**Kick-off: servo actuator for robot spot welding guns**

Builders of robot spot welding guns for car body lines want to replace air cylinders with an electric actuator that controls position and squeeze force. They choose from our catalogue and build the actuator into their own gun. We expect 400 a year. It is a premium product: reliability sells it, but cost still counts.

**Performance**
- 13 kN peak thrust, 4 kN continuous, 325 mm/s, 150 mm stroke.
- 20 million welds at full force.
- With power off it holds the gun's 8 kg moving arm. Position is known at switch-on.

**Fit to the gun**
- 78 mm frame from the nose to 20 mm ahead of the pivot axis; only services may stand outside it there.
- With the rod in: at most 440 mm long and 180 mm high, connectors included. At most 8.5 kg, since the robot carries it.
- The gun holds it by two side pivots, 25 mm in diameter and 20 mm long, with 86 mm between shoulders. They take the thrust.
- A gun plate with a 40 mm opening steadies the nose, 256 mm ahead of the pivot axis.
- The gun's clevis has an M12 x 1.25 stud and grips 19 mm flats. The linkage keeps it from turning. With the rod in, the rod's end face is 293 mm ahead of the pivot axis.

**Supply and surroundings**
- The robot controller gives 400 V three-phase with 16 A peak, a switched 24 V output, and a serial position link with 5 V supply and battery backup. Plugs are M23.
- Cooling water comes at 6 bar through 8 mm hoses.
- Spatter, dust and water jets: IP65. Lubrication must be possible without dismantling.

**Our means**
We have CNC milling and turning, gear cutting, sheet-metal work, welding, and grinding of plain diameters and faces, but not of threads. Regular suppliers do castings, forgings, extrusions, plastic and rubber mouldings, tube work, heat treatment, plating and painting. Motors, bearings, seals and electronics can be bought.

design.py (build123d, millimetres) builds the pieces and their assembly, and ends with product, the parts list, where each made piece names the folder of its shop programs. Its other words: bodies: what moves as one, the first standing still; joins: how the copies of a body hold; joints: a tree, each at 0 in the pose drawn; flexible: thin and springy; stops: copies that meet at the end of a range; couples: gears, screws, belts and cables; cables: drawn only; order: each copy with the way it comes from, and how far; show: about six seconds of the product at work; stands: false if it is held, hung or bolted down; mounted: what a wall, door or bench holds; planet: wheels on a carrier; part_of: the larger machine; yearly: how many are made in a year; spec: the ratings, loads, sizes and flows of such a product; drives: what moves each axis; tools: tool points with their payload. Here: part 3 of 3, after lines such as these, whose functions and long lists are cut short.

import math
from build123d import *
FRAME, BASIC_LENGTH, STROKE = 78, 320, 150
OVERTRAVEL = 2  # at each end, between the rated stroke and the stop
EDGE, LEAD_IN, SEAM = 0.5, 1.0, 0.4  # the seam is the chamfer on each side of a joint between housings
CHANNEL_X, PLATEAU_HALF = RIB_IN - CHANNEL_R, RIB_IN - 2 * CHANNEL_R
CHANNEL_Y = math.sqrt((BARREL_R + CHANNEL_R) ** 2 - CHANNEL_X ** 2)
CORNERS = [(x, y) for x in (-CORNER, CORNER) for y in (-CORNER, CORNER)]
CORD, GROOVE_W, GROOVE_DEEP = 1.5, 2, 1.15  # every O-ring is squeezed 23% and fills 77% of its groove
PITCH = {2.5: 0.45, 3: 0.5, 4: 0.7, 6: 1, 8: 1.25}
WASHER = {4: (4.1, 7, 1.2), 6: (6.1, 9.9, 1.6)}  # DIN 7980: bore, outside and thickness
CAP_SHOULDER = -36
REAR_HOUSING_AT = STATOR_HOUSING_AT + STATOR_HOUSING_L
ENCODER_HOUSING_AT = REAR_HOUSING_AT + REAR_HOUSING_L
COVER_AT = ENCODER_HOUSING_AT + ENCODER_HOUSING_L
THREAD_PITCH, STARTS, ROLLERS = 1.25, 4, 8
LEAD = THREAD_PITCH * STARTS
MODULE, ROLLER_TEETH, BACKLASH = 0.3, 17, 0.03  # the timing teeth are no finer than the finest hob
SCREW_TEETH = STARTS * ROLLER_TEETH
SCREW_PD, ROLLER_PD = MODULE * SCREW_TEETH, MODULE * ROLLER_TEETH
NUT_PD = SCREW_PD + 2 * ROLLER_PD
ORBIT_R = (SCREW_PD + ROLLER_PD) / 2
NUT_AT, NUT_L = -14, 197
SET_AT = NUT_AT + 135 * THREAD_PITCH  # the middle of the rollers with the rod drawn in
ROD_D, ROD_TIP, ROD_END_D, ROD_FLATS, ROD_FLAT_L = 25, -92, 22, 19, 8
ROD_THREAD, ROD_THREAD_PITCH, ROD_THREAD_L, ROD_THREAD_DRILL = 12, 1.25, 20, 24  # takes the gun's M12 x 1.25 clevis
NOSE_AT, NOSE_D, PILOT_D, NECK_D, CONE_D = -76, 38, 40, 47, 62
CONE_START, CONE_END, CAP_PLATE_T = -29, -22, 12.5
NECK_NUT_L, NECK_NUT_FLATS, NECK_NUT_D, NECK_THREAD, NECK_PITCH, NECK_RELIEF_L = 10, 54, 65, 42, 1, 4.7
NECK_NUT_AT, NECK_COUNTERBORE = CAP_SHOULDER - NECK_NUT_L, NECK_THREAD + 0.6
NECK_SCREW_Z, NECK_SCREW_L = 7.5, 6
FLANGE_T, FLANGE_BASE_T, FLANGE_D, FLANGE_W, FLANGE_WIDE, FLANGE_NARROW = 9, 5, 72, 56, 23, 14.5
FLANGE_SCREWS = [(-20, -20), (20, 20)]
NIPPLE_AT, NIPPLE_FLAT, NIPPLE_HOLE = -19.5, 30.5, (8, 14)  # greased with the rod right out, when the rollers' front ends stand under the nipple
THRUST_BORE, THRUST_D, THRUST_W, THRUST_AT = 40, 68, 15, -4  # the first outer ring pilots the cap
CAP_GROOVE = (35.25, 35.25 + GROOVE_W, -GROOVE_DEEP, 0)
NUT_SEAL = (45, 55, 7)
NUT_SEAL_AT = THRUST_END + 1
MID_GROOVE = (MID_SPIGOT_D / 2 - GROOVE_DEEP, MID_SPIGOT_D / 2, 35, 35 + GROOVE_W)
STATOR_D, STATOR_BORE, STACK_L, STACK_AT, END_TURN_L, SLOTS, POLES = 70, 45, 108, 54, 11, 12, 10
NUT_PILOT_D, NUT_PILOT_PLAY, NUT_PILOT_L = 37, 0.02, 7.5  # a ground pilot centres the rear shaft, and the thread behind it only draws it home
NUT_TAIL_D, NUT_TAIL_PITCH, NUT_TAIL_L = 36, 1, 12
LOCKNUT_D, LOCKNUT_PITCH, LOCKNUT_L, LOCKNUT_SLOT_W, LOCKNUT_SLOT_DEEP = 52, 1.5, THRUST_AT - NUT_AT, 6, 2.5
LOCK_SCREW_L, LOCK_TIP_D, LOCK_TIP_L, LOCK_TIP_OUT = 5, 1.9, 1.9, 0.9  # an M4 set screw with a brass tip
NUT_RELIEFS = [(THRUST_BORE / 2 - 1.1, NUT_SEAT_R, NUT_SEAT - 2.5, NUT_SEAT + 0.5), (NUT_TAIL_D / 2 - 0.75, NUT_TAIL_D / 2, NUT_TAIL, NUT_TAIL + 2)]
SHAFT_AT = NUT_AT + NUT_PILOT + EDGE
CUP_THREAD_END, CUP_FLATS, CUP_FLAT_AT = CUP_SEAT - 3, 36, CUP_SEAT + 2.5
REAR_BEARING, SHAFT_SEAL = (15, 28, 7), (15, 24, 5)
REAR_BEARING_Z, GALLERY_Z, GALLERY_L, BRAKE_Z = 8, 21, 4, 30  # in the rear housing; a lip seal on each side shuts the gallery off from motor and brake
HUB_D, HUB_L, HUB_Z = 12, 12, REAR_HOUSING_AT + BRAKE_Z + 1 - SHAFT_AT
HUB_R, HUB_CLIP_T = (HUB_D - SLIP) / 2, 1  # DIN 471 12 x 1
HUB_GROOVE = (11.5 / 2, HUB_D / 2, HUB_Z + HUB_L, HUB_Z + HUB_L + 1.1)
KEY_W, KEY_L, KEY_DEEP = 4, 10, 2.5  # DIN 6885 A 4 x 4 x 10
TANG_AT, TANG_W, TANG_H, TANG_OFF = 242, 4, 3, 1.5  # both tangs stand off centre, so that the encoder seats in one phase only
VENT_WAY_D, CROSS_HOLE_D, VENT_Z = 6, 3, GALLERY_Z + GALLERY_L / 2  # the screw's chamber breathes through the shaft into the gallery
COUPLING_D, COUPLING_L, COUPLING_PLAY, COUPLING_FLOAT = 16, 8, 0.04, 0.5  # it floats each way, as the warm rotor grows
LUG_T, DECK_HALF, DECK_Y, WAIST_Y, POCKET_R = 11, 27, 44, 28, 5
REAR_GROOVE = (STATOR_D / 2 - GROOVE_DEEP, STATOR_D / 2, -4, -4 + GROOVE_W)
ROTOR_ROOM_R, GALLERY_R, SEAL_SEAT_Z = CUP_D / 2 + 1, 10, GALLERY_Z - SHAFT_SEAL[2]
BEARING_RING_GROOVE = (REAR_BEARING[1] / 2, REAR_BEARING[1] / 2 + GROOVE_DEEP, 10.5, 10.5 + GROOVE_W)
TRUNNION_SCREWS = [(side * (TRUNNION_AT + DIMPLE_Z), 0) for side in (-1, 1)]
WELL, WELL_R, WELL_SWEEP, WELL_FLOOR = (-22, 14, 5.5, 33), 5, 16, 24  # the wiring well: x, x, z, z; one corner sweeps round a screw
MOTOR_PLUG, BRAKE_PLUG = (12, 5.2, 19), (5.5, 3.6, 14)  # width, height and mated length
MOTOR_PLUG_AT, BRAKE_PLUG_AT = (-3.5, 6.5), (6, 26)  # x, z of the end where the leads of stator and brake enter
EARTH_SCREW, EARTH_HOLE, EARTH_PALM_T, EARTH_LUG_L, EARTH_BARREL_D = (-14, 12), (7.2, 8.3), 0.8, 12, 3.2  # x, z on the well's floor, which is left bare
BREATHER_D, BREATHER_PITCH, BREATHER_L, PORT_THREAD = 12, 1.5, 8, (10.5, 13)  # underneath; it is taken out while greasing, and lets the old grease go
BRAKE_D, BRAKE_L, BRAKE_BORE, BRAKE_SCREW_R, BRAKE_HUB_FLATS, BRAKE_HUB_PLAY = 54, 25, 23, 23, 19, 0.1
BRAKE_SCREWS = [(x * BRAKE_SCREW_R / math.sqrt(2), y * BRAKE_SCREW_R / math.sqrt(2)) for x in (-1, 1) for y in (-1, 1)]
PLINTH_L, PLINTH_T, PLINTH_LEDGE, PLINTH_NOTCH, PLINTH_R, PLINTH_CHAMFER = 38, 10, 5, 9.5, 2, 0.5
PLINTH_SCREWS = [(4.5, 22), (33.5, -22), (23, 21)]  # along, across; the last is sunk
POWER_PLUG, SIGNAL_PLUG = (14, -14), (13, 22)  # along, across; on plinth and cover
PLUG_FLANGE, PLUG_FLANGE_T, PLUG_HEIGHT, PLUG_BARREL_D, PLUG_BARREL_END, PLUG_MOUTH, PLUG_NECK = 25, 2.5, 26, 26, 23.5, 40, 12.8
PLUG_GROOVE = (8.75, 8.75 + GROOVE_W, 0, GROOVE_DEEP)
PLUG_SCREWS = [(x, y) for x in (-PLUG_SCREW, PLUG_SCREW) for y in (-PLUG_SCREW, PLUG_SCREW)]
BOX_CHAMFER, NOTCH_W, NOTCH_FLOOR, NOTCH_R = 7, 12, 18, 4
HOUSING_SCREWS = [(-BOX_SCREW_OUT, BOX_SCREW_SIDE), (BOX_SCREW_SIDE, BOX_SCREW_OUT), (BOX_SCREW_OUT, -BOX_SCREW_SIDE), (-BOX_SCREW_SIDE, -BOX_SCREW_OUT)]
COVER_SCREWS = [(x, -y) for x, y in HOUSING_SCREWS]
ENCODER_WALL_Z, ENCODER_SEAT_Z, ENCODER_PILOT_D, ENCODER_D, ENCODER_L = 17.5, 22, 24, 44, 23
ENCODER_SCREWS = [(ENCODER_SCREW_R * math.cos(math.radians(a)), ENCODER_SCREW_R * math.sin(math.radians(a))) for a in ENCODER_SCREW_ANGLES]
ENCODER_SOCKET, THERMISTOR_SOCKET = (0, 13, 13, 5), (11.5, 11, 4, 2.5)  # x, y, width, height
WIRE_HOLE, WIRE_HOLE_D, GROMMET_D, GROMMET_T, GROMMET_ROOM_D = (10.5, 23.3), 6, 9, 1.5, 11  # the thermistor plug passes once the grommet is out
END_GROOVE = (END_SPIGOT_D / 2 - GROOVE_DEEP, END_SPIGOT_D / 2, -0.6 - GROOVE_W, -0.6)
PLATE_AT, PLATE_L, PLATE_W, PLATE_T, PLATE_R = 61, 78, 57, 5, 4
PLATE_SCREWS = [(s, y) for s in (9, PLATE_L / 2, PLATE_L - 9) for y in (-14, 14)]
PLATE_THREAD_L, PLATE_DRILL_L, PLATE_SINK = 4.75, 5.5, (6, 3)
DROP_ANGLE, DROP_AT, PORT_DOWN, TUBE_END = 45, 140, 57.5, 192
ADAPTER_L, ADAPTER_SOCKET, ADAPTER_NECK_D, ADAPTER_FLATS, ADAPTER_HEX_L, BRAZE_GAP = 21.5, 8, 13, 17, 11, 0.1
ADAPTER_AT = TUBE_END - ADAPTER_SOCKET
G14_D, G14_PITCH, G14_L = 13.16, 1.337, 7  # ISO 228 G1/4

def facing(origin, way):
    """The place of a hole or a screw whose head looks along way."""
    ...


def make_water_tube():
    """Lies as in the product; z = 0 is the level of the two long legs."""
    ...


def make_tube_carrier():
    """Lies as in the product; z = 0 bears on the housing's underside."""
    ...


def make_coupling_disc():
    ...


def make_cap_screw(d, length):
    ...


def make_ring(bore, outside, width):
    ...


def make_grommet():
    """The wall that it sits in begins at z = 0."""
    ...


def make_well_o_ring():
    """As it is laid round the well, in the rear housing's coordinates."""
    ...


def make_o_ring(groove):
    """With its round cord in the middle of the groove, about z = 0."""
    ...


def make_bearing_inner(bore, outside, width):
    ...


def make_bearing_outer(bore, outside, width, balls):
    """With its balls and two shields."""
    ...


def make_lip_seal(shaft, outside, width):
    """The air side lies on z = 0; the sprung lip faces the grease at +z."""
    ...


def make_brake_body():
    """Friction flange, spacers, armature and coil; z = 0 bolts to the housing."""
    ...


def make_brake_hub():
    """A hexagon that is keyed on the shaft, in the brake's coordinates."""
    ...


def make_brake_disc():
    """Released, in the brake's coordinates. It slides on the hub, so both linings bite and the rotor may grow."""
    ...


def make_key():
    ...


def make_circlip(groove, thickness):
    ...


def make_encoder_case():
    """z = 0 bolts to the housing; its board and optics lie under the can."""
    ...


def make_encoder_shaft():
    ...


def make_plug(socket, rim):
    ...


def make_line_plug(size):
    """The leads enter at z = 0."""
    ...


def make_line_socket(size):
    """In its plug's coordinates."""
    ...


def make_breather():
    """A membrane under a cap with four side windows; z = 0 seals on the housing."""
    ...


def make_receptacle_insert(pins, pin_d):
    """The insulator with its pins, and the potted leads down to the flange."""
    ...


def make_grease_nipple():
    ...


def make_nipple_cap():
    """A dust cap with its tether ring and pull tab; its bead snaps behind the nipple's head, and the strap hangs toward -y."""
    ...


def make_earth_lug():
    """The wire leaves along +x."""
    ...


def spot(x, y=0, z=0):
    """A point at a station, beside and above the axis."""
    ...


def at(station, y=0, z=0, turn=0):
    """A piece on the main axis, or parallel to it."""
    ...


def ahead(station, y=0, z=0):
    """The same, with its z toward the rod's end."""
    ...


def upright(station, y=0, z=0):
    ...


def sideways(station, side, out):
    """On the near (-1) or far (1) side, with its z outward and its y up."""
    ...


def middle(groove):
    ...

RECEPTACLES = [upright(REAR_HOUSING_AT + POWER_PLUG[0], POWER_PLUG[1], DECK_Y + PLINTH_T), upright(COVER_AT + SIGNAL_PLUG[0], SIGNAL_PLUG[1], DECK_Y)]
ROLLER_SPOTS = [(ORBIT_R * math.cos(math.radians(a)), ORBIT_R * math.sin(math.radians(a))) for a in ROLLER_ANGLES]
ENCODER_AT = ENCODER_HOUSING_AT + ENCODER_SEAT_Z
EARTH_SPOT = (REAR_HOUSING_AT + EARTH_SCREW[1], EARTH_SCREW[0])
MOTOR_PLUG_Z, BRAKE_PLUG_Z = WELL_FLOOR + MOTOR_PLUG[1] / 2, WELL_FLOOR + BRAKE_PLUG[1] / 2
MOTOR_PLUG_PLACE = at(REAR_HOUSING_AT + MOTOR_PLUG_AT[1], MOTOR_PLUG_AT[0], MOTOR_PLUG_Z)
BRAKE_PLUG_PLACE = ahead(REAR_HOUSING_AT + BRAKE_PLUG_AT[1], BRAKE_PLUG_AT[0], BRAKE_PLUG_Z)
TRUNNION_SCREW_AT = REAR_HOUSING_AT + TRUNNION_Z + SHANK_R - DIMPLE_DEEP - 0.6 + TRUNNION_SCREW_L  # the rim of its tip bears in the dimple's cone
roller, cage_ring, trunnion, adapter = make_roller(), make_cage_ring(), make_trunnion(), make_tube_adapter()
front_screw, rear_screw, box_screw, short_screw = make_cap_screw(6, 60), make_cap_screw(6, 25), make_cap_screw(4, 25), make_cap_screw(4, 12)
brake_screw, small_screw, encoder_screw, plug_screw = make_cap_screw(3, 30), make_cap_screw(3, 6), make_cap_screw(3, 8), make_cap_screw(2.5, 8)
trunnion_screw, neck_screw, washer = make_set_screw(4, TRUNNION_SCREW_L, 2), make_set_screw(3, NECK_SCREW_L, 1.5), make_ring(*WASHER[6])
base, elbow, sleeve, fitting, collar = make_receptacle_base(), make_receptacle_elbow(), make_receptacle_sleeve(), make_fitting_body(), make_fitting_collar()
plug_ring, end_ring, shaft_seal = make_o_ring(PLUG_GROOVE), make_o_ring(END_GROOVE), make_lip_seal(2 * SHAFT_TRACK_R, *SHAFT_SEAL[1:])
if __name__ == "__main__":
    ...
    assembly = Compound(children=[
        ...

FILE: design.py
        at(REAR_HOUSING_AT + REAR_BEARING_Z) * make_bearing_inner(*REAR_BEARING),  # Rear bearing inner ring-1
        at(REAR_HOUSING_AT + REAR_BEARING_Z) * make_bearing_outer(*REAR_BEARING, 11),  # Rear bearing outer ring-1
        ahead(NUT_SEAL_AT + NUT_SEAL[2]) * make_lip_seal(*NUT_SEAL),  # Nut seal-1
        *[place * shaft_seal for place in (at(REAR_HOUSING_AT + SEAL_SEAT_Z), ahead(REAR_HOUSING_AT + BRAKE_Z))],  # Shaft seal
        at(middle(CAP_GROOVE)) * make_o_ring(CAP_GROOVE),  # Cap O-ring-1
        at(middle(MID_GROOVE)) * make_o_ring(MID_GROOVE),  # Middle O-ring-1
        at(REAR_HOUSING_AT + middle(REAR_GROOVE)) * make_o_ring(REAR_GROOVE),  # Rear O-ring-1
        *[at(station + middle(END_GROOVE)) * end_ring for station in (ENCODER_HOUSING_AT, COVER_AT)],  # Encoder O-ring
        at(REAR_HOUSING_AT) * make_well_o_ring(),  # Plinth O-ring-1

        at(REAR_HOUSING_AT + middle(BEARING_RING_GROOVE)) * make_o_ring(BEARING_RING_GROOVE),  # Bearing O-ring-1
        at(REAR_HOUSING_AT + BRAKE_Z) * make_brake_body(),  # Brake body-1
        at(REAR_HOUSING_AT + BRAKE_Z) * make_brake_disc(),  # Brake disc-1
        at(REAR_HOUSING_AT + BRAKE_Z) * make_brake_hub(),  # Brake hub-1
        upright(SHAFT_AT + HUB_Z + HUB_L / 2, 0, HUB_D / 2 - KEY_DEEP) * make_key(),  # Key-1
        at(SHAFT_AT + HUB_GROOVE[2] + 0.05) * make_circlip(HUB_GROOVE, HUB_CLIP_T),  # Hub circlip-1
        at(TANG_AT + COUPLING_FLOAT) * make_coupling_disc(),  # Coupling disc-1
        at(ENCODER_AT) * make_encoder_case(),  # Encoder case-1
        at(ENCODER_AT) * make_encoder_shaft(),  # Encoder shaft-1
        at(ENCODER_AT + ENCODER_L, *ENCODER_SOCKET[:2]) * make_plug(ENCODER_SOCKET, 1),  # Encoder plug-1
        at(ENCODER_AT + ENCODER_L, *THERMISTOR_SOCKET[:2]) * make_plug(THERMISTOR_SOCKET, 0.5),  # Thermistor plug-1
        at(ENCODER_HOUSING_AT + ENCODER_WALL_Z, *WIRE_HOLE) * make_grommet(),  # Grommet-1
        RECEPTACLES[0] * base,  # Power receptacle base-1
        RECEPTACLES[0] * elbow,  # Power receptacle-1
        RECEPTACLES[0] * sleeve,  # Power receptacle sleeve-1
        RECEPTACLES[0] * make_receptacle_insert(6, 2),  # Power receptacle insert-1
        RECEPTACLES[1] * base,  # Feedback receptacle base-1
        RECEPTACLES[1] * elbow,  # Feedback receptacle-1
        RECEPTACLES[1] * sleeve,  # Feedback receptacle sleeve-1
        RECEPTACLES[1] * make_receptacle_insert(12, 1),  # Feedback receptacle insert-1
        *[place * Pos(Z=middle(PLUG_GROOVE)) * plug_ring for place in RECEPTACLES],  # Receptacle O-ring
        MOTOR_PLUG_PLACE * make_line_plug(MOTOR_PLUG),  # Motor plug-1
        MOTOR_PLUG_PLACE * make_line_socket(MOTOR_PLUG),  # Motor socket-1
        BRAKE_PLUG_PLACE * make_line_plug(BRAKE_PLUG),  # Brake plug-1
        BRAKE_PLUG_PLACE * make_line_socket(BRAKE_PLUG),  # Brake socket-1
        upright(*EARTH_SPOT, WELL_FLOOR) * make_earth_lug(),  # Earth lug-1
        upright(*EARTH_SPOT, WELL_FLOOR + EARTH_PALM_T) * make_ring(*WASHER[4]),  # Earth washer-1
        upright(*EARTH_SPOT, WELL_FLOOR + EARTH_PALM_T + WASHER[4][2]) * make_cap_screw(4, 8),  # Earth screw-1
        sideways(NIPPLE_AT, -1, NIPPLE_FLAT) * Rot(Z=30) * make_grease_nipple(),  # Grease nipple-1
        sideways(NIPPLE_AT, -1, NIPPLE_FLAT) * make_nipple_cap(),  # Nipple cap-1
        upright(REAR_HOUSING_AT + VENT_Z, 0, -DECK_Y) * Rot(X=180) * make_breather(),  # Breather-1
        upright(0, 0, -CHANNEL_Y) * make_water_tube(),  # Water tube-1
        upright(PLATE_AT, 0, -FRAME / 2) * make_tube_carrier(),  # Tube carrier-1
        *[at(ADAPTER_AT, y, -PORT_DOWN, 30) * adapter for y in (-CHANNEL_X, CHANNEL_X)],  # Tube adapter
        *[at(ADAPTER_AT + ADAPTER_L, y, -PORT_DOWN) * fitting for y in (-CHANNEL_X, CHANNEL_X)],  # Water fitting
        *[at(ADAPTER_AT + ADAPTER_L, y, -PORT_DOWN) * collar for y in (-CHANNEL_X, CHANNEL_X)],  # Water fitting collar
        *[ahead(-CAP_PLATE_T, y, z) * washer for y, z in CORNERS],  # Lock washer
        *[ahead(-CAP_PLATE_T - WASHER[6][2], y, z) * front_screw for y, z in CORNERS],  # Front screw
        *[at(REAR_HOUSING_AT + LUG_T, y, z) * rear_screw for y, z in CORNERS],  # Rear screw
        *[ahead(NECK_NUT_AT - FLANGE_BASE_T, y, z) * short_screw for y, z in FLANGE_SCREWS],  # Flange screw
        *[at(NECK_NUT_AT + NECK_SCREW_Z, turn=90 * k) * facing((PILOT_D / 2 + NECK_SCREW_L, 0, 0), (1, 0, 0)) * neck_screw for k in range(4)],  # Neck set screw
        *[at(TRUNNION_SCREW_AT, y, z) * trunnion_screw for y, z in TRUNNION_SCREWS],  # Trunnion screw
        *[at(REAR_HOUSING_AT + BRAKE_Z + BRAKE_L, y, z) * brake_screw for y, z in BRAKE_SCREWS],  # Brake screw
        *[at(ENCODER_HOUSING_AT + NOTCH_FLOOR, y, z) * box_screw for y, z in HOUSING_SCREWS],  # Housing screw
        *[at(ENCODER_AT + 3.5, y, z) * encoder_screw for y, z in ENCODER_SCREWS],  # Encoder screw
        *[at(COVER_AT + NOTCH_FLOOR, y, z) * box_screw for y, z in COVER_SCREWS],  # Cover screw
        *[upright(REAR_HOUSING_AT + s, y, DECK_Y + PLINTH_LEDGE) * short_screw for s, y in PLINTH_SCREWS],  # Plinth screw
        *[place * Pos(x, y, PLUG_FLANGE_T) * plug_screw for place in RECEPTACLES for x, y in PLUG_SCREWS],  # Receptacle screw
        *[upright(PLATE_AT + s, y, PLATE_SINK[1] - PLATE_T - FRAME / 2) * Rot(X=180) * small_screw for s, y in PLATE_SCREWS],  # Carrier screw
    ])

# ================================================================ the product
YELLOW = "#e6c619 paint"
ALUMINIUM, PROFILE, ALLOY_STEEL, BEARING_STEEL = "aluminium 6061-T6", "aluminium 6063-T6", "alloy steel 42CrMo4", "bearing steel 100Cr6"
STAINLESS, RUBBER = "stainless steel 420", "rubber NBR"
FRONT, REAR, ABOVE, BELOW, NEAR, FAR = [-1, 0, 0], [1, 0, 0], [0, 0, 1], [0, 0, -1], [0, -1, 0], [0, 1, 0]


def copies(name, count):
    return [f"{name}-{k + 1}" for k in range(count)]


def thread(male, d, pitch, start, end):
    """start, end: points, or heights on the piece's own axis."""
    start, end = [list(p) if isinstance(p, tuple) else [0, 0, p] for p in (start, end)]
    return {"male": male, "d": d, "pitch": pitch, "from": start, "to": end}


def made(name, material, finish, *threads):
    return {name: {"folder": name.lower().replace(" ", "_"), "material": material, "finish": finish, **({"threads": list(threads)} if threads else {})}}


def bought(name, material, finish, grams, *threads):
    return {"bought": name, "material": material, "finish": finish, "grams": grams, **({"threads": list(threads)} if threads else {})}


def o_ring(bore):
    return {"bought": f"ORING {bore}x{CORD}", "material": "rubber NBR", "finish": "black rubber"}


def put(names, way, travel, **more):
    return {"put": [names] if isinstance(names, str) else names, "from": way, "travel": travel, **more}


def wire(d, colour, *points):
    """A lead on the fixed body, through (station, y, z) and its heading there."""
    return {"d": d, "finish": f"{colour} plastic", "through": [["body", spot(*p), way] for p, way in points]}


MOTOR = "frameless servo motor 70 x 108, bore 38, 10 poles, 400 V, 3.6 A, 14.5 A peak, 4 N m, 16 N m peak, potted, with thermistor"
BRAKE = "spring-applied brake 1.5 N m, 24 V, 8.7 W, bore 12, 54 x 25"
ENCODER = "absolute multi-turn encoder 44 x 23, 5 V, serial, tang drive"
# One 40 degree row takes the weld: 0.57 x 13 kN against its 26 kN gives 43 million turns, 20 million welds at full force.
THRUST_BEARING, RADIAL_BEARING = "angular contact ball bearing 7008 B, 40 x 68 x 15, 40 degrees, 26 kN, matched pair back to back", "ball bearing 6902-2RS, 15 x 28 x 7"
MOTOR_CONNECTOR, BRAKE_CONNECTOR = "keyed wire-to-wire connector, 3 poles, 500 V, 15 A", "keyed wire-to-wire connector, 2 poles, 125 V, 2 A"
POWER_RECEPTACLE, FEEDBACK_RECEPTACLE = "angled M23 power receptacle, 6 pins, 630 V, 30 A", "angled M23 signal receptacle, 12 pins, 160 V, 7 A"
FITTING = "compact push-in water fitting G1/4 with face seal, hexagon 17, for 8 mm hose, 10 bar"
LOCK_SCREW_NAME = "set screw with brass tip M4 x 5, socket 2"
WINDING_END = STACK_AT + STACK_L + END_TURN_L
PLUG_X, PLUG_Y = REAR_HOUSING_AT + POWER_PLUG[0], POWER_PLUG[1]
MOTOR_PLUG_X, BRAKE_PLUG_X = REAR_HOUSING_AT + MOTOR_PLUG_AT[1], REAR_HOUSING_AT + BRAKE_PLUG_AT[1]
MOTOR_SOCKET_X, BRAKE_SOCKET_X, EARTH_X = MOTOR_PLUG_X + MOTOR_PLUG[2], BRAKE_PLUG_X - BRAKE_PLUG[2], EARTH_SPOT[0] + EARTH_LUG_L
PHASES = [(colour, MOTOR_PLUG_AT[0] + 3.5 * k, PLUG_Y + 1.5 + 2.5 * k) for colour, k in (("black", -1), ("brown", 0), ("grey", 1))]  # y at the plug and at the receptacle
BRAKE_LEADS = [(colour, BRAKE_PLUG_AT[0] + k, PLUG_Y + 2 + k) for colour, k in (("red", -1), ("blue", 1))]
PLUG_Z = DECK_Y + PLINTH_T
SIGNAL_X, SIGNAL_Y = COVER_AT + SIGNAL_PLUG[0], SIGNAL_PLUG[1]
PLUG_ROW = ENCODER_AT + ENCODER_L + 2  # where the leads leave the plugs on the encoder
ROLLER_COPIES = copies("Roller", ROLLERS)
CAGE_RATIO = NUT_PD / (NUT_PD + SCREW_PD)

product = {
    "name": "Servo roller screw actuator for spot welding guns, 78 mm frame",
    "yearly": 400,
    "pieces": {
        **made("Stator housing", PROFILE, YELLOW), **made("Bearing housing", PROFILE, YELLOW),
        **made("Front cap", ALUMINIUM, YELLOW, thread(True, NECK_THREAD, NECK_PITCH, NECK_NUT_AT, CAP_SHOULDER - NECK_RELIEF_L)),
        **made("Neck nut", ALUMINIUM, YELLOW, thread(False, NECK_THREAD, NECK_PITCH, 0, NECK_NUT_L - NECK_RELIEF_L)),
        **made("Flange", ALUMINIUM, YELLOW), **made("Rear housing", ALUMINIUM, YELLOW), **made("Encoder housing", ALUMINIUM, YELLOW),
        **made("Encoder cover", ALUMINIUM, YELLOW), **made("Plinth", ALUMINIUM, YELLOW), **made("Tube carrier", ALUMINIUM, YELLOW),
        **made("Trunnion", STAINLESS, "steel"), **made("Bush carrier", ALUMINIUM, "aluminium"),
        **made("Roller nut", ALLOY_STEEL, "steel", thread(True, THRUST_BORE, LOCKNUT_PITCH, 0, NUT_RELIEFS[0][2]), thread(True, NUT_TAIL_D, NUT_TAIL_PITCH, NUT_RELIEFS[1][3], NUT_L)),
        **made("Locknut", ALLOY_STEEL, "blackened steel", thread(False, THRUST_BORE, LOCKNUT_PITCH, 0, LOCKNUT_L)),
        **made("Rear shaft", ALLOY_STEEL, "steel", thread(False, NUT_TAIL_D, NUT_TAIL_PITCH, NUT_PILOT_L + EDGE, CUP_THREAD_END)),
        **made("Screw", ALLOY_STEEL, "steel"), **made("Roller", BEARING_STEEL, "steel"), **made("Cage ring", "phosphor bronze", "bronze"),
        **made("Stop collar", ALLOY_STEEL, "blackened steel"), **made("Rod", ALLOY_STEEL, "chrome", thread(False, ROD_THREAD, ROD_THREAD_PITCH, 0, ROD_THREAD_L)),
        **made("Front bumper", RUBBER, "black rubber"), **made("Rear bumper", RUBBER, "black rubber"),
        **made("Front stop ring", ALLOY_STEEL, "steel"), **made("Rear stop ring", ALLOY_STEEL, "steel"),
        **made("Coupling disc", "acetal (POM)", "white plastic"),
        **made("Water tube", "copper", YELLOW), **made("Tube adapter", "copper", "copper"),
        "Stator": bought(MOTOR, "electrical steel and copper", "copper", 1470),
        "Magnet rotor": bought(MOTOR, "neodymium magnets in a glass-fibre band", "nickel", 255),
        "Brake body": bought(BRAKE, "mild steel S235", "zinc steel", 255), "Brake disc": bought(BRAKE, "friction lining", "black linings", 9), "Brake hub": bought(BRAKE, "steel C45", "steel", 17),
        "Motor plug": bought(MOTOR_CONNECTOR, "PA6 V0", "black plastic", 1.2), "Motor socket": bought(MOTOR_CONNECTOR, "PA6 V0", "black plastic", 1),
        "Brake plug": bought(BRAKE_CONNECTOR, "PA6 V0", "white plastic", 0.2), "Brake socket": bought(BRAKE_CONNECTOR, "PA6 V0", "white plastic", 0.2),
        "Encoder case": bought(ENCODER, "aluminium", "black plastic", 75), "Encoder shaft": bought(ENCODER, "stainless steel 304", "steel", 12),
        "Encoder plug": bought("keyed encoder plug, 10 poles", "PA6", "white plastic", 1), "Thermistor plug": bought("keyed wire-to-board plug, 2 poles", "PA6", "white plastic", 0.2),
        "Grommet": {**bought("rubber grommet for a 6 mm hole, 6 x 4, 1.5 mm panel", "rubber", "black rubber", 0.23), "flexible": True},
        "Bearing shim": bought("shim ring DIN 988 55 x 68 x 0.5", "spring steel", "steel", 4.7),
        "Cross pin": bought("slotted spring pin ISO 8752 5 x 24, heavy duty, 17.54 kN", "spring steel", "blackened steel", 2.2),
        "Thrust bearing inner ring": bought(THRUST_BEARING, BEARING_STEEL, "steel", 68), "Thrust bearing outer ring": bought(THRUST_BEARING, BEARING_STEEL, "steel", 122),
        "Rear bearing inner ring": bought(RADIAL_BEARING, BEARING_STEEL, "steel", 5), "Rear bearing outer ring": bought(RADIAL_BEARING, BEARING_STEEL, "steel", 11),
        # The bush and the lips of the seals have the sizes that they take when fitted
        "Guide bush": bought("wrapped composite bush 25 x 28 x 20", "mild steel strip with sintered bronze and PTFE lining", "tin-plated steel", 18.7),
        "Rod scraper": bought("rod scraper 25 x 33 x 5, bronze lip", "phosphor bronze", "bronze", 12),
        "Rod wiper": bought("snap-in rod wiper seal 25 x 35 x 5, polyurethane", "polyurethane 93 shore a", "blue plastic", 2.3),
        "Rod seal": bought("hydraulic rod seal 25 x 33 x 5, polyurethane u-cup, 400 bar", "polyurethane 93 shore a", "blue plastic", 1.75),
        "Nut seal": bought("rotary shaft seal 45 x 55 x 7, type A, fkm", "rubber FKM", "brown rubber", 11),
        "Shaft seal": bought("rotary shaft seal 15 x 24 x 5, type A, fkm", "rubber FKM", "brown rubber", 3.2),
        "Cap O-ring": o_ring(71), "Middle O-ring": o_ring(69), "Rear O-ring": o_ring(67), "Encoder O-ring": o_ring(63), "Bearing O-ring": o_ring(28), "Receptacle O-ring": o_ring(18),
        "Plinth O-ring": bought("O-ring of 39 bore and 1.5 cord, laid in a shaped groove", RUBBER, "black rubber", 0.3),
        "Key": bought("parallel key DIN6885 A 4 x 4 x 10, steel C45", "steel C45", "steel", 1.1),
        "Circlip": {**bought("shaft circlip DIN 471 18 x 1.2, groove 17 x 1.3", "spring steel", "blackened steel", 1.1), "flexible": True},
        "Hub circlip": {**bought("shaft circlip DIN 471 12 x 1, groove 11.5 x 1.1", "spring steel", "blackened steel", 0.5), "flexible": True},
        "Power receptacle": bought(POWER_RECEPTACLE, "zinc", YELLOW, 46), "Feedback receptacle": bought(FEEDBACK_RECEPTACLE, "zinc", YELLOW, 46),
        "Power receptacle base": bought(POWER_RECEPTACLE, "zinc", YELLOW, 18), "Feedback receptacle base": bought(FEEDBACK_RECEPTACLE, "zinc", YELLOW, 18),
        "Power receptacle sleeve": bought(POWER_RECEPTACLE, "brass", "nickel", 22), "Feedback receptacle sleeve": bought(FEEDBACK_RECEPTACLE, "brass", "nickel", 22),
        "Power receptacle insert": bought(POWER_RECEPTACLE, "PBT-GF30 V0", "black plastic", 16), "Feedback receptacle insert": bought(FEEDBACK_RECEPTACLE, "PBT-GF30 V0", "black plastic", 14),
        "Earth lug": bought("bare ring terminal DIN 46234 4-1, 1 mm2, M4", "copper, tinned", "tin", 0.6),
        "Earth washer": bought("spring lock washer M4, DIN 7980, square section, 4.1 x 7 x 1.2", "spring steel", "zinc steel", 0.2),
        "Grease nipple": bought("grease nipple M6, DIN 71412 A, straight", "zinc steel", "zinc steel", 3.1, thread(True, 6, 1, -5.5, 0)),
        "Nipple cap": bought("dust cap with tether for a DIN 71412 grease nipple", "rubber NBR", "black rubber", 0.8),
        # The rod moves 73 cm3 of air in a stroke; at full speed the membrane holds the chamber within 0.15 bar.
        "Breather": bought("oil-repellent membrane breather M12 x 1.5 with face seal, IP67, 4 l/min at 70 mbar", "PA6", "black plastic", 1.6, thread(True, BREATHER_D, BREATHER_PITCH, 0, -BREATHER_L)),
        "Water fitting": bought(FITTING, "brass", "nickel", 23, thread(True, G14_D, G14_PITCH, 0, -G14_L)), "Water fitting collar": bought(FITTING, "pom", "black plastic", 0.6),
        "Lock washer": bought("spring lock washer M6, DIN 7980, square section, 6.1 x 9.9 x 1.6", "spring steel", YELLOW, 0.5),
        "Front screw": {"bought": "ISO4762 M6x60", "finish": YELLOW}, "Rear screw": {"bought": "ISO4762 M6x25", "finish": YELLOW},
        "Flange screw": {"bought": "ISO4762 M4x12", "finish": YELLOW}, "Neck set screw": {"bought": "ISO4026 M3x6", "finish": YELLOW},
        "Housing screw": {"bought": "ISO4762 M4x25", "finish": YELLOW}, "Cover screw": {"bought": "ISO4762 M4x25", "finish": YELLOW},
        "Plinth screw": {"bought": "ISO4762 M4x12", "finish": YELLOW}, "Receptacle screw": {"bought": "ISO4762 M2.5x8", "finish": YELLOW},
        "Carrier screw": {"bought": "ISO4762 M3x6", "finish": YELLOW}, "Trunnion screw": {"bought": "ISO4026 M4x16"},
        "Brake screw": {"bought": "ISO4762 M3x30"}, "Encoder screw": {"bought": "ISO4762 M3x8"}, "Earth screw": {"bought": "ISO4762 M4x8"},
        "Locknut screw": bought(LOCK_SCREW_NAME, "steel, 45H", "blackened steel", 0.25, thread(True, 4, PITCH[4], LOCK_TIP_OUT, LOCK_SCREW_L)), "Locknut screw tip": bought(LOCK_SCREW_NAME, "brass", "brass", 0.046),
    },
    "bodies": {
        "body": ["Stator housing-1"],
        "rotor": ["Roller nut-1", "Magnet rotor-1", "Locknut-1", "Locknut screw-1", "Locknut screw tip-1", "Rear shaft-1", "Rear bumper-1", "Rear stop ring-1", *copies("Thrust bearing inner ring", 2),
                  "Rear bearing inner ring-1", "Brake disc-1", "Brake hub-1", "Key-1", "Hub circlip-1", "Coupling disc-1", "Encoder shaft-1"],
        "rod": ["Rod-1", "Stop collar-1", "Screw-1", "Circlip-1", "Cross pin-1"],
        "cage": copies("Cage ring", 2),
        **{name.lower(): [name] for name in ROLLER_COPIES},
    },
    "joins": [
        ["Stator-1", "Stator housing-1", "press"],  # shrunk into the warmed housing
        ["Magnet rotor-1", "Roller nut-1", "glue"],
        ["Front bumper-1", "Bush carrier-1", "glue"], ["Front stop ring-1", "Front bumper-1", "glue"], ["Rear bumper-1", "Rear shaft-1", "glue"], ["Rear stop ring-1", "Rear bumper-1", "glue"],
        ["Rear shaft-1", "Roller nut-1", "glue"],  # threadlocker: the brake works on this thread both ways
        ["Water tube-1", "Stator housing-1", "glue"],  # heat-conducting adhesive in both channels
        ["Bush carrier-1", "Front cap-1", "press"], ["Guide bush-1", "Bush carrier-1", "press"],
        ["Nut seal-1", "Bearing housing-1", "press"], *[[name, "Rear housing-1", "press"] for name in (*copies("Shaft seal", 2), *copies("Trunnion", 2))],
        *[[ring, "Roller nut-1", "press"] for ring in copies("Thrust bearing inner ring", 2)],
        ["Rear bearing inner ring-1", "Rear shaft-1", "press"], ["Screw-1", "Rod-1", "press"], ["Cross pin-1", "Rod-1", "press"],
        ["Hub circlip-1", "Rear shaft-1", "snap"], ["Circlip-1", "Screw-1", "snap"], ["Nipple cap-1", "Grease nipple-1", "snap"], ["Grommet-1", "Encoder housing-1", "snap"],
        ["Rod wiper-1", "Front cap-1", "snap"],  # folded, and let spring into its groove
        # The outer ring floats along its bore, and only the O-ring's friction keeps it from creeping round
        ["Rear bearing outer ring-1", "Bearing O-ring-1", "press"], ["Bearing O-ring-1", "Rear housing-1", "press"],
        *[[f"{name} plug-1", "Encoder case-1", "press"] for name in ("Encoder", "Thermistor")],  # they latch in their sockets
        *[[f"{name} plug-1", f"{name} socket-1", "press"] for name in ("Motor", "Brake")],  # latched too
        *[[f"{name} plug-1", "Rear housing-1", "glue"] for name in ("Motor", "Brake")],  # bedded in a dab of silicone against the robot's shaking
        *[[f"{name} receptacle-1", f"{name} receptacle {part}-1", "press"] for name in ("Power", "Feedback") for part in ("base", "sleeve")],  # held by their maker's retaining rings
        *[[name, "Water tube-1", "solder"] for name in copies("Tube adapter", 2)],  # silver brazed by torch
    ],
    "joints": [
        # The rod is round, and only the gun's linkage on its flats keeps it from turning
        {"name": "stroke", "type": "slide", "on": "body", "moves": "rod", "at": spot(ROD_TIP), "axis": FRONT, "range": [-OVERTRAVEL, STROKE + OVERTRAVEL]},
        {"name": "rotor", "type": "hinge", "on": "body", "moves": "rotor", "at": spot(THRUST_AT + THRUST_W), "axis": REAR},
        {"name": "cage", "type": "hinge", "on": "rod", "moves": "cage", "at": spot(SET_AT), "axis": REAR},
        *[{"name": name.lower(), "type": "hinge", "on": "cage", "moves": name.lower(), "at": spot(SET_AT, y, z), "axis": REAR} for name, (y, z) in zip(ROLLER_COPIES, ROLLER_SPOTS)],
    ],
    "stops": [{"joint": "stroke", "at": -OVERTRAVEL, "between": ["Screw-1", "Rear stop ring-1"]}, {"joint": "stroke", "at": STROKE + OVERTRAVEL, "between": ["Stop collar-1", "Front stop ring-1"]}],
    "couples": [
        # It is the rotor that drives the stroke
        {"follows": "rotor", "drive": "stroke", "ratio": 360 / LEAD, "starts": STARTS, "between": ["Roller nut-1", "Roller-1"]},
        # The rollers roll on the flanks of the nut's thread, and their teeth time them to the screw
        {"follows": "cage", "drive": "rotor", "ratio": CAGE_RATIO, "friction": True, "planet": True, "between": ["Roller-1", "Roller nut-1"]},
        *[{"follows": name.lower(), "drive": "cage", "ratio": SCREW_TEETH / ROLLER_TEETH, "between": [name, "Screw-1"]} for name in ROLLER_COPIES],
    ],
    # Through a 5 mm lead at 80%, 13 kN takes 12.9 N m, and 13.7 with seals and bearings, of the motor's 16; 4 N m gives 4 kN; 3,900 rpm gives 325 mm/s.
    "drives": [{"joint": "stroke", "by": ["Stator-1", "Magnet rotor-1"], "rated": 4000, "peak": 13000, "speed": 325, "brake": True}],
    "tools": [{"on": "Rod-1", "at": spot(ROD_TIP), "payload_kg": 8}],
    # Supply, all from the robot's controller, which has the fuses and the overload trip, and whose stop circuit cuts the first two rails:
    #   400 V three-phase from the gun axis amplifier, 3.6 A, 14.5 A peak: power receptacle 1, 2, 4 -> 1 mm2 PTFE leads U, V, W -> motor socket and plug -> stator; earth pin -> earth screw
    #   24 V brake output, 0.36 A: power receptacle 5, 6 -> two leads -> brake socket and plug -> brake coil
    #   5 V encoder supply, 0.3 A, with 6 V backup and serial data: feedback receptacle -> encoder cable -> encoder plug
    #   winding temperature: thermistor -> two leads -> grommet -> thermistor plug -> encoder, which sends it with its data
    "cables": [
        *[wire(1.8, colour, ((WINDING_END, y, MOTOR_PLUG_Z), REAR), ((MOTOR_PLUG_X, y, MOTOR_PLUG_Z), REAR)) for colour, y, _ in PHASES],
        *[wire(1.2, colour, ((REAR_HOUSING_AT + BRAKE_Z + 14, y, 26.4), [-1, 0, 0.6]), ((REAR_HOUSING_AT + BRAKE_Z + 3, y, 28.3), FRONT), ((BRAKE_PLUG_X, y, BRAKE_PLUG_Z), FRONT)) for colour, y, _ in BRAKE_LEADS],
        # The receptacle's own leads lie in a loop, so that the plinth lifts far enough to reach both sockets and the earth screw.
        *[wire(1.8, colour, ((MOTOR_SOCKET_X, y, MOTOR_PLUG_Z), REAR), ((MOTOR_SOCKET_X + 5.7, y - 1, 32.5), [0, -0.3, 1]), ((MOTOR_SOCKET_X, y - 4.5, 38.5), [-1, -0.6, 0.1]),
               ((PLUG_X + 1, top, 47), ABOVE), ((PLUG_X + 1, top, PLUG_Z), ABOVE)) for colour, y, top in PHASES],
        wire(1.8, "green", ((EARTH_X - 0.5, EARTH_SPOT[1], WELL_FLOOR + EARTH_BARREL_D / 2), REAR), ((EARTH_X + 5.4, EARTH_SPOT[1], 31.5), ABOVE), ((EARTH_X - 0.5, EARTH_SPOT[1] - 2, 37.5), [-1, -0.4, 0.1]),
             ((PLUG_X + 1, PLUG_Y - 4, 47), ABOVE), ((PLUG_X + 1, PLUG_Y - 4, PLUG_Z), ABOVE)),
        *[wire(1.2, colour, ((BRAKE_SOCKET_X, y, BRAKE_PLUG_Z), FRONT), ((BRAKE_SOCKET_X - 4.2, y - 0.5, 30.5), [0, -0.3, 1]), ((PLUG_X - 4.5, y - 10, 37.5), [0.1, -1, 0.3]),
               ((PLUG_X - 3, top, 47), ABOVE), ((PLUG_X - 3, top, PLUG_Z), ABOVE)) for colour, y, top in BRAKE_LEADS],
        *[wire(1, "white", ((WINDING_END, y - 3, 27.5), REAR), ((REAR_HOUSING_AT + 6, y - 3, 27.5), REAR), ((REAR_HOUSING_AT + 14, y, 25.6), REAR), ((ENCODER_HOUSING_AT + 11, y, 25.6), REAR),
               ((ENCODER_HOUSING_AT + ENCODER_WALL_Z, y, 24.1), REAR),
               ((PLUG_ROW - 5, y, 24.1), REAR), ((PLUG_ROW, y, 19), BELOW), ((PLUG_ROW, y + 0.5, THERMISTOR_SOCKET[1] + 1.7), BELOW)) for y in (10.45, 11.55)],
        # The loop lets the cover come off far enough to unplug the encoder.
        wire(3, "black", ((PLUG_ROW, -7, ENCODER_SOCKET[1]), NEAR), ((PLUG_ROW + 1.5, -22, -2), BELOW), ((PLUG_ROW + 2, 0, -22), FAR), ((PLUG_ROW + 1, SIGNAL_Y, 2), ABOVE),
             ((SIGNAL_X + 5, SIGNAL_Y, 18), ABOVE), ((SIGNAL_X + 5, SIGNAL_Y, DECK_Y), ABOVE)),
    ],
    "order": [
        {"put": ["Stator housing-1"]},
        put("Stator-1", REAR, 160),
        {"group": "rotor", "steps": [
            {"put": ["Roller nut-1"]},
            put("Magnet rotor-1", REAR, 135),
            {"group": "rear shaft", "steps": [{"put": ["Rear shaft-1"]}, put("Rear bumper-1", FRONT, 30), put("Rear stop ring-1", FRONT, 30), put(["Rear bearing inner ring-1", "Rear bearing outer ring-1"], REAR, 55)]},
            put("@rear shaft", REAR, 25),
            {"group": "bearing housing", "steps": [{"put": ["Bearing housing-1"]}, put("Nut seal-1", FRONT, 50), put("Middle O-ring-1", REAR, 12)]},
            put("@bearing housing", FRONT, 60),
            put(["Thrust bearing inner ring-2", "Thrust bearing outer ring-2"], FRONT, 50),
            put(["Thrust bearing inner ring-1", "Thrust bearing outer ring-1"], FRONT, 35),
            put("Locknut-1", FRONT, 15), put(["Locknut screw-1", "Locknut screw tip-1"], [0, 1, 1], 6.5)]},
        put("@rotor", FRONT, 230),  # on a fixture, between centres, so that the magnets keep off the bore
        {"group": "rear housing", "steps": [
            {"put": ["Rear housing-1"]}, put("Trunnion-1", NEAR, 25), put("Trunnion-2", FAR, 25), put(copies("Trunnion screw", 2), REAR, 25),
            put("Shaft seal-1", FRONT, 35), put("Shaft seal-2", REAR, 25), put("Bearing O-ring-1", FRONT, 25), put("Rear O-ring-1", FRONT, 10)]},
        put("@rear housing", REAR, 75),
        put(copies("Rear screw", 4), REAR, 35),
        {"group": "rod", "steps": [
            {"put": ["Screw-1"]},
            *[put(name, [0, y / ORBIT_R, z / ORBIT_R], 10) for name, (y, z) in zip(ROLLER_COPIES, ROLLER_SPOTS)],  # a split nest holds them in step until both rings are on
            put("Cage ring-2", REAR, 12), put("Circlip-1", REAR, 8), put("Cage ring-1", FRONT, 25), put("Stop collar-1", FRONT, 25),
            put("Rod-1", FRONT, 30), put("Cross pin-1", ABOVE, 26)]},  # the rod is pressed straight on, with the two cross holes in line
        put("@rod", FRONT, 200, lead=LEAD, at=spot(SET_AT)),
        {"group": "front cap", "steps": [
            {"put": ["Front cap-1"]}, put("Rod scraper-1", REAR, 85), put("Rod wiper-1", REAR, 80), put("Rod seal-1", REAR, 75),
            {"group": "guide", "steps": [{"put": ["Bush carrier-1"]}, put("Guide bush-1", FRONT, 30), put("Front bumper-1", REAR, 8), put("Front stop ring-1", REAR, 8)]},
            put("@guide", REAR, 70), put("Bearing shim-1", REAR, 8), put("Cap O-ring-1", REAR, 8)]},
        put("@front cap", FRONT, 100),
        put(copies("Lock washer", 4), FRONT, 10), put(copies("Front screw", 4), FRONT, 65),
        put("Key-1", ABOVE, 8), put("Brake hub-1", REAR, 30), put("Hub circlip-1", REAR, 20), put(["Brake body-1", "Brake disc-1"], REAR, 35), put(copies("Brake screw", 4), REAR, 35),
        {"group": "motor connector", "steps": [{"put": ["Motor plug-1"]}, put("Motor socket-1", REAR, 8)]}, put("@motor connector", ABOVE, 25),
        {"group": "brake connector", "steps": [{"put": ["Brake plug-1"]}, put("Brake socket-1", FRONT, 8)]}, put("@brake connector", ABOVE, 25),
        put("Earth lug-1", ABOVE, 30), put("Earth washer-1", ABOVE, 30), put("Earth screw-1", ABOVE, 35),
        {"group": "encoder housing", "steps": [{"put": ["Encoder housing-1"]}, put("Encoder O-ring-1", FRONT, 8)]},
        put("@encoder housing", REAR, 30), put(copies("Housing screw", 4), REAR, 40), put("Grommet-1", REAR, 15),
        put("Coupling disc-1", REAR, 20), put(["Encoder case-1", "Encoder shaft-1"], REAR, 15), put(copies("Encoder screw", 2), REAR, 30), put(["Encoder plug-1", "Thermistor plug-1"], REAR, 10),
        {"group": "cover", "steps": [{"put": ["Encoder cover-1"]}, put("Encoder O-ring-2", FRONT, 8)]},
        put("@cover", REAR, 30), put(copies("Cover screw", 4), REAR, 40),
        # The power receptacle's leads are threaded through plinth and O-ring first. Each receptacle stays whole, and its elbow is swivelled clear of one screw after another
        put("Plinth O-ring-1", ABOVE, 10), put("Plinth-1", ABOVE, 10), put(copies("Plinth screw", 3), ABOVE, 20),
        put(copies("Receptacle O-ring", 2), ABOVE, 5), put(["Power receptacle base-1", "Feedback receptacle base-1"], ABOVE, 10), put(copies("Receptacle screw", 8), ABOVE, 20),
        *[put([f"{name}-1", f"{name} sleeve-1", f"{name} insert-1"], ABOVE, 20) for name in ("Power receptacle", "Feedback receptacle")],
        put("Neck nut-1", FRONT, 60), *[put(name, way, 10) for name, way in zip(copies("Neck set screw", 4), (FAR, ABOVE, NEAR, BELOW))],
        put("Flange-1", FRONT, 50), put(copies("Flange screw", 2), FRONT, 15),
        put("Breather-1", BELOW, 12),
        {"group": "water loop", "steps": [{"put": ["Water tube-1"]}, put(copies("Tube adapter", 2), REAR, 12),
                                          *[put([f"Water fitting-{k}", f"Water fitting collar-{k}"], REAR, 12) for k in (1, 2)]]},
        put("@water loop", BELOW, 20), put("Tube carrier-1", BELOW, 12), put(copies("Carrier screw", 6), BELOW, 12),
        put("Grease nipple-1", NEAR, 12), put("Nipple cap-1", NEAR, 15),
    ],
    "show": [{"move": {"stroke": STROKE - 10}, "seconds": 1.4}, {"move": {"stroke": STROKE - 5}, "seconds": 0.8}, {"move": {"stroke": STROKE - 45}, "seconds": 0.7},
             {"move": {"stroke": STROKE - 10}, "seconds": 0.7}, {"move": {"stroke": STROKE - 5}, "seconds": 0.8}, {"move": {"stroke": 0}, "seconds": 1.6}],
    "stands": False, "mounted": copies("Trunnion", 2), "part_of": "spot welding gun",  # the trunnions take the thrust; the gun also steadies the nose at the flange
    "spec": {
        "grams": 7500,
        "volts": 400, "ip": 65,
        "loads": [{"on": "Rod-1", "newtons": 13000, "way": REAR, "at": spot(ROD_TIP)}, {"in": "Water tube-1", "bar": 6}],
        "flows": [{"of": "water", "bar": 6, "in": spot(ADAPTER_AT + ADAPTER_L + 10, -CHANNEL_X, -PORT_DOWN), "out": spot(ADAPTER_AT + ADAPTER_L + 10, CHANNEL_X, -PORT_DOWN), "bore": 6}],
    },
}
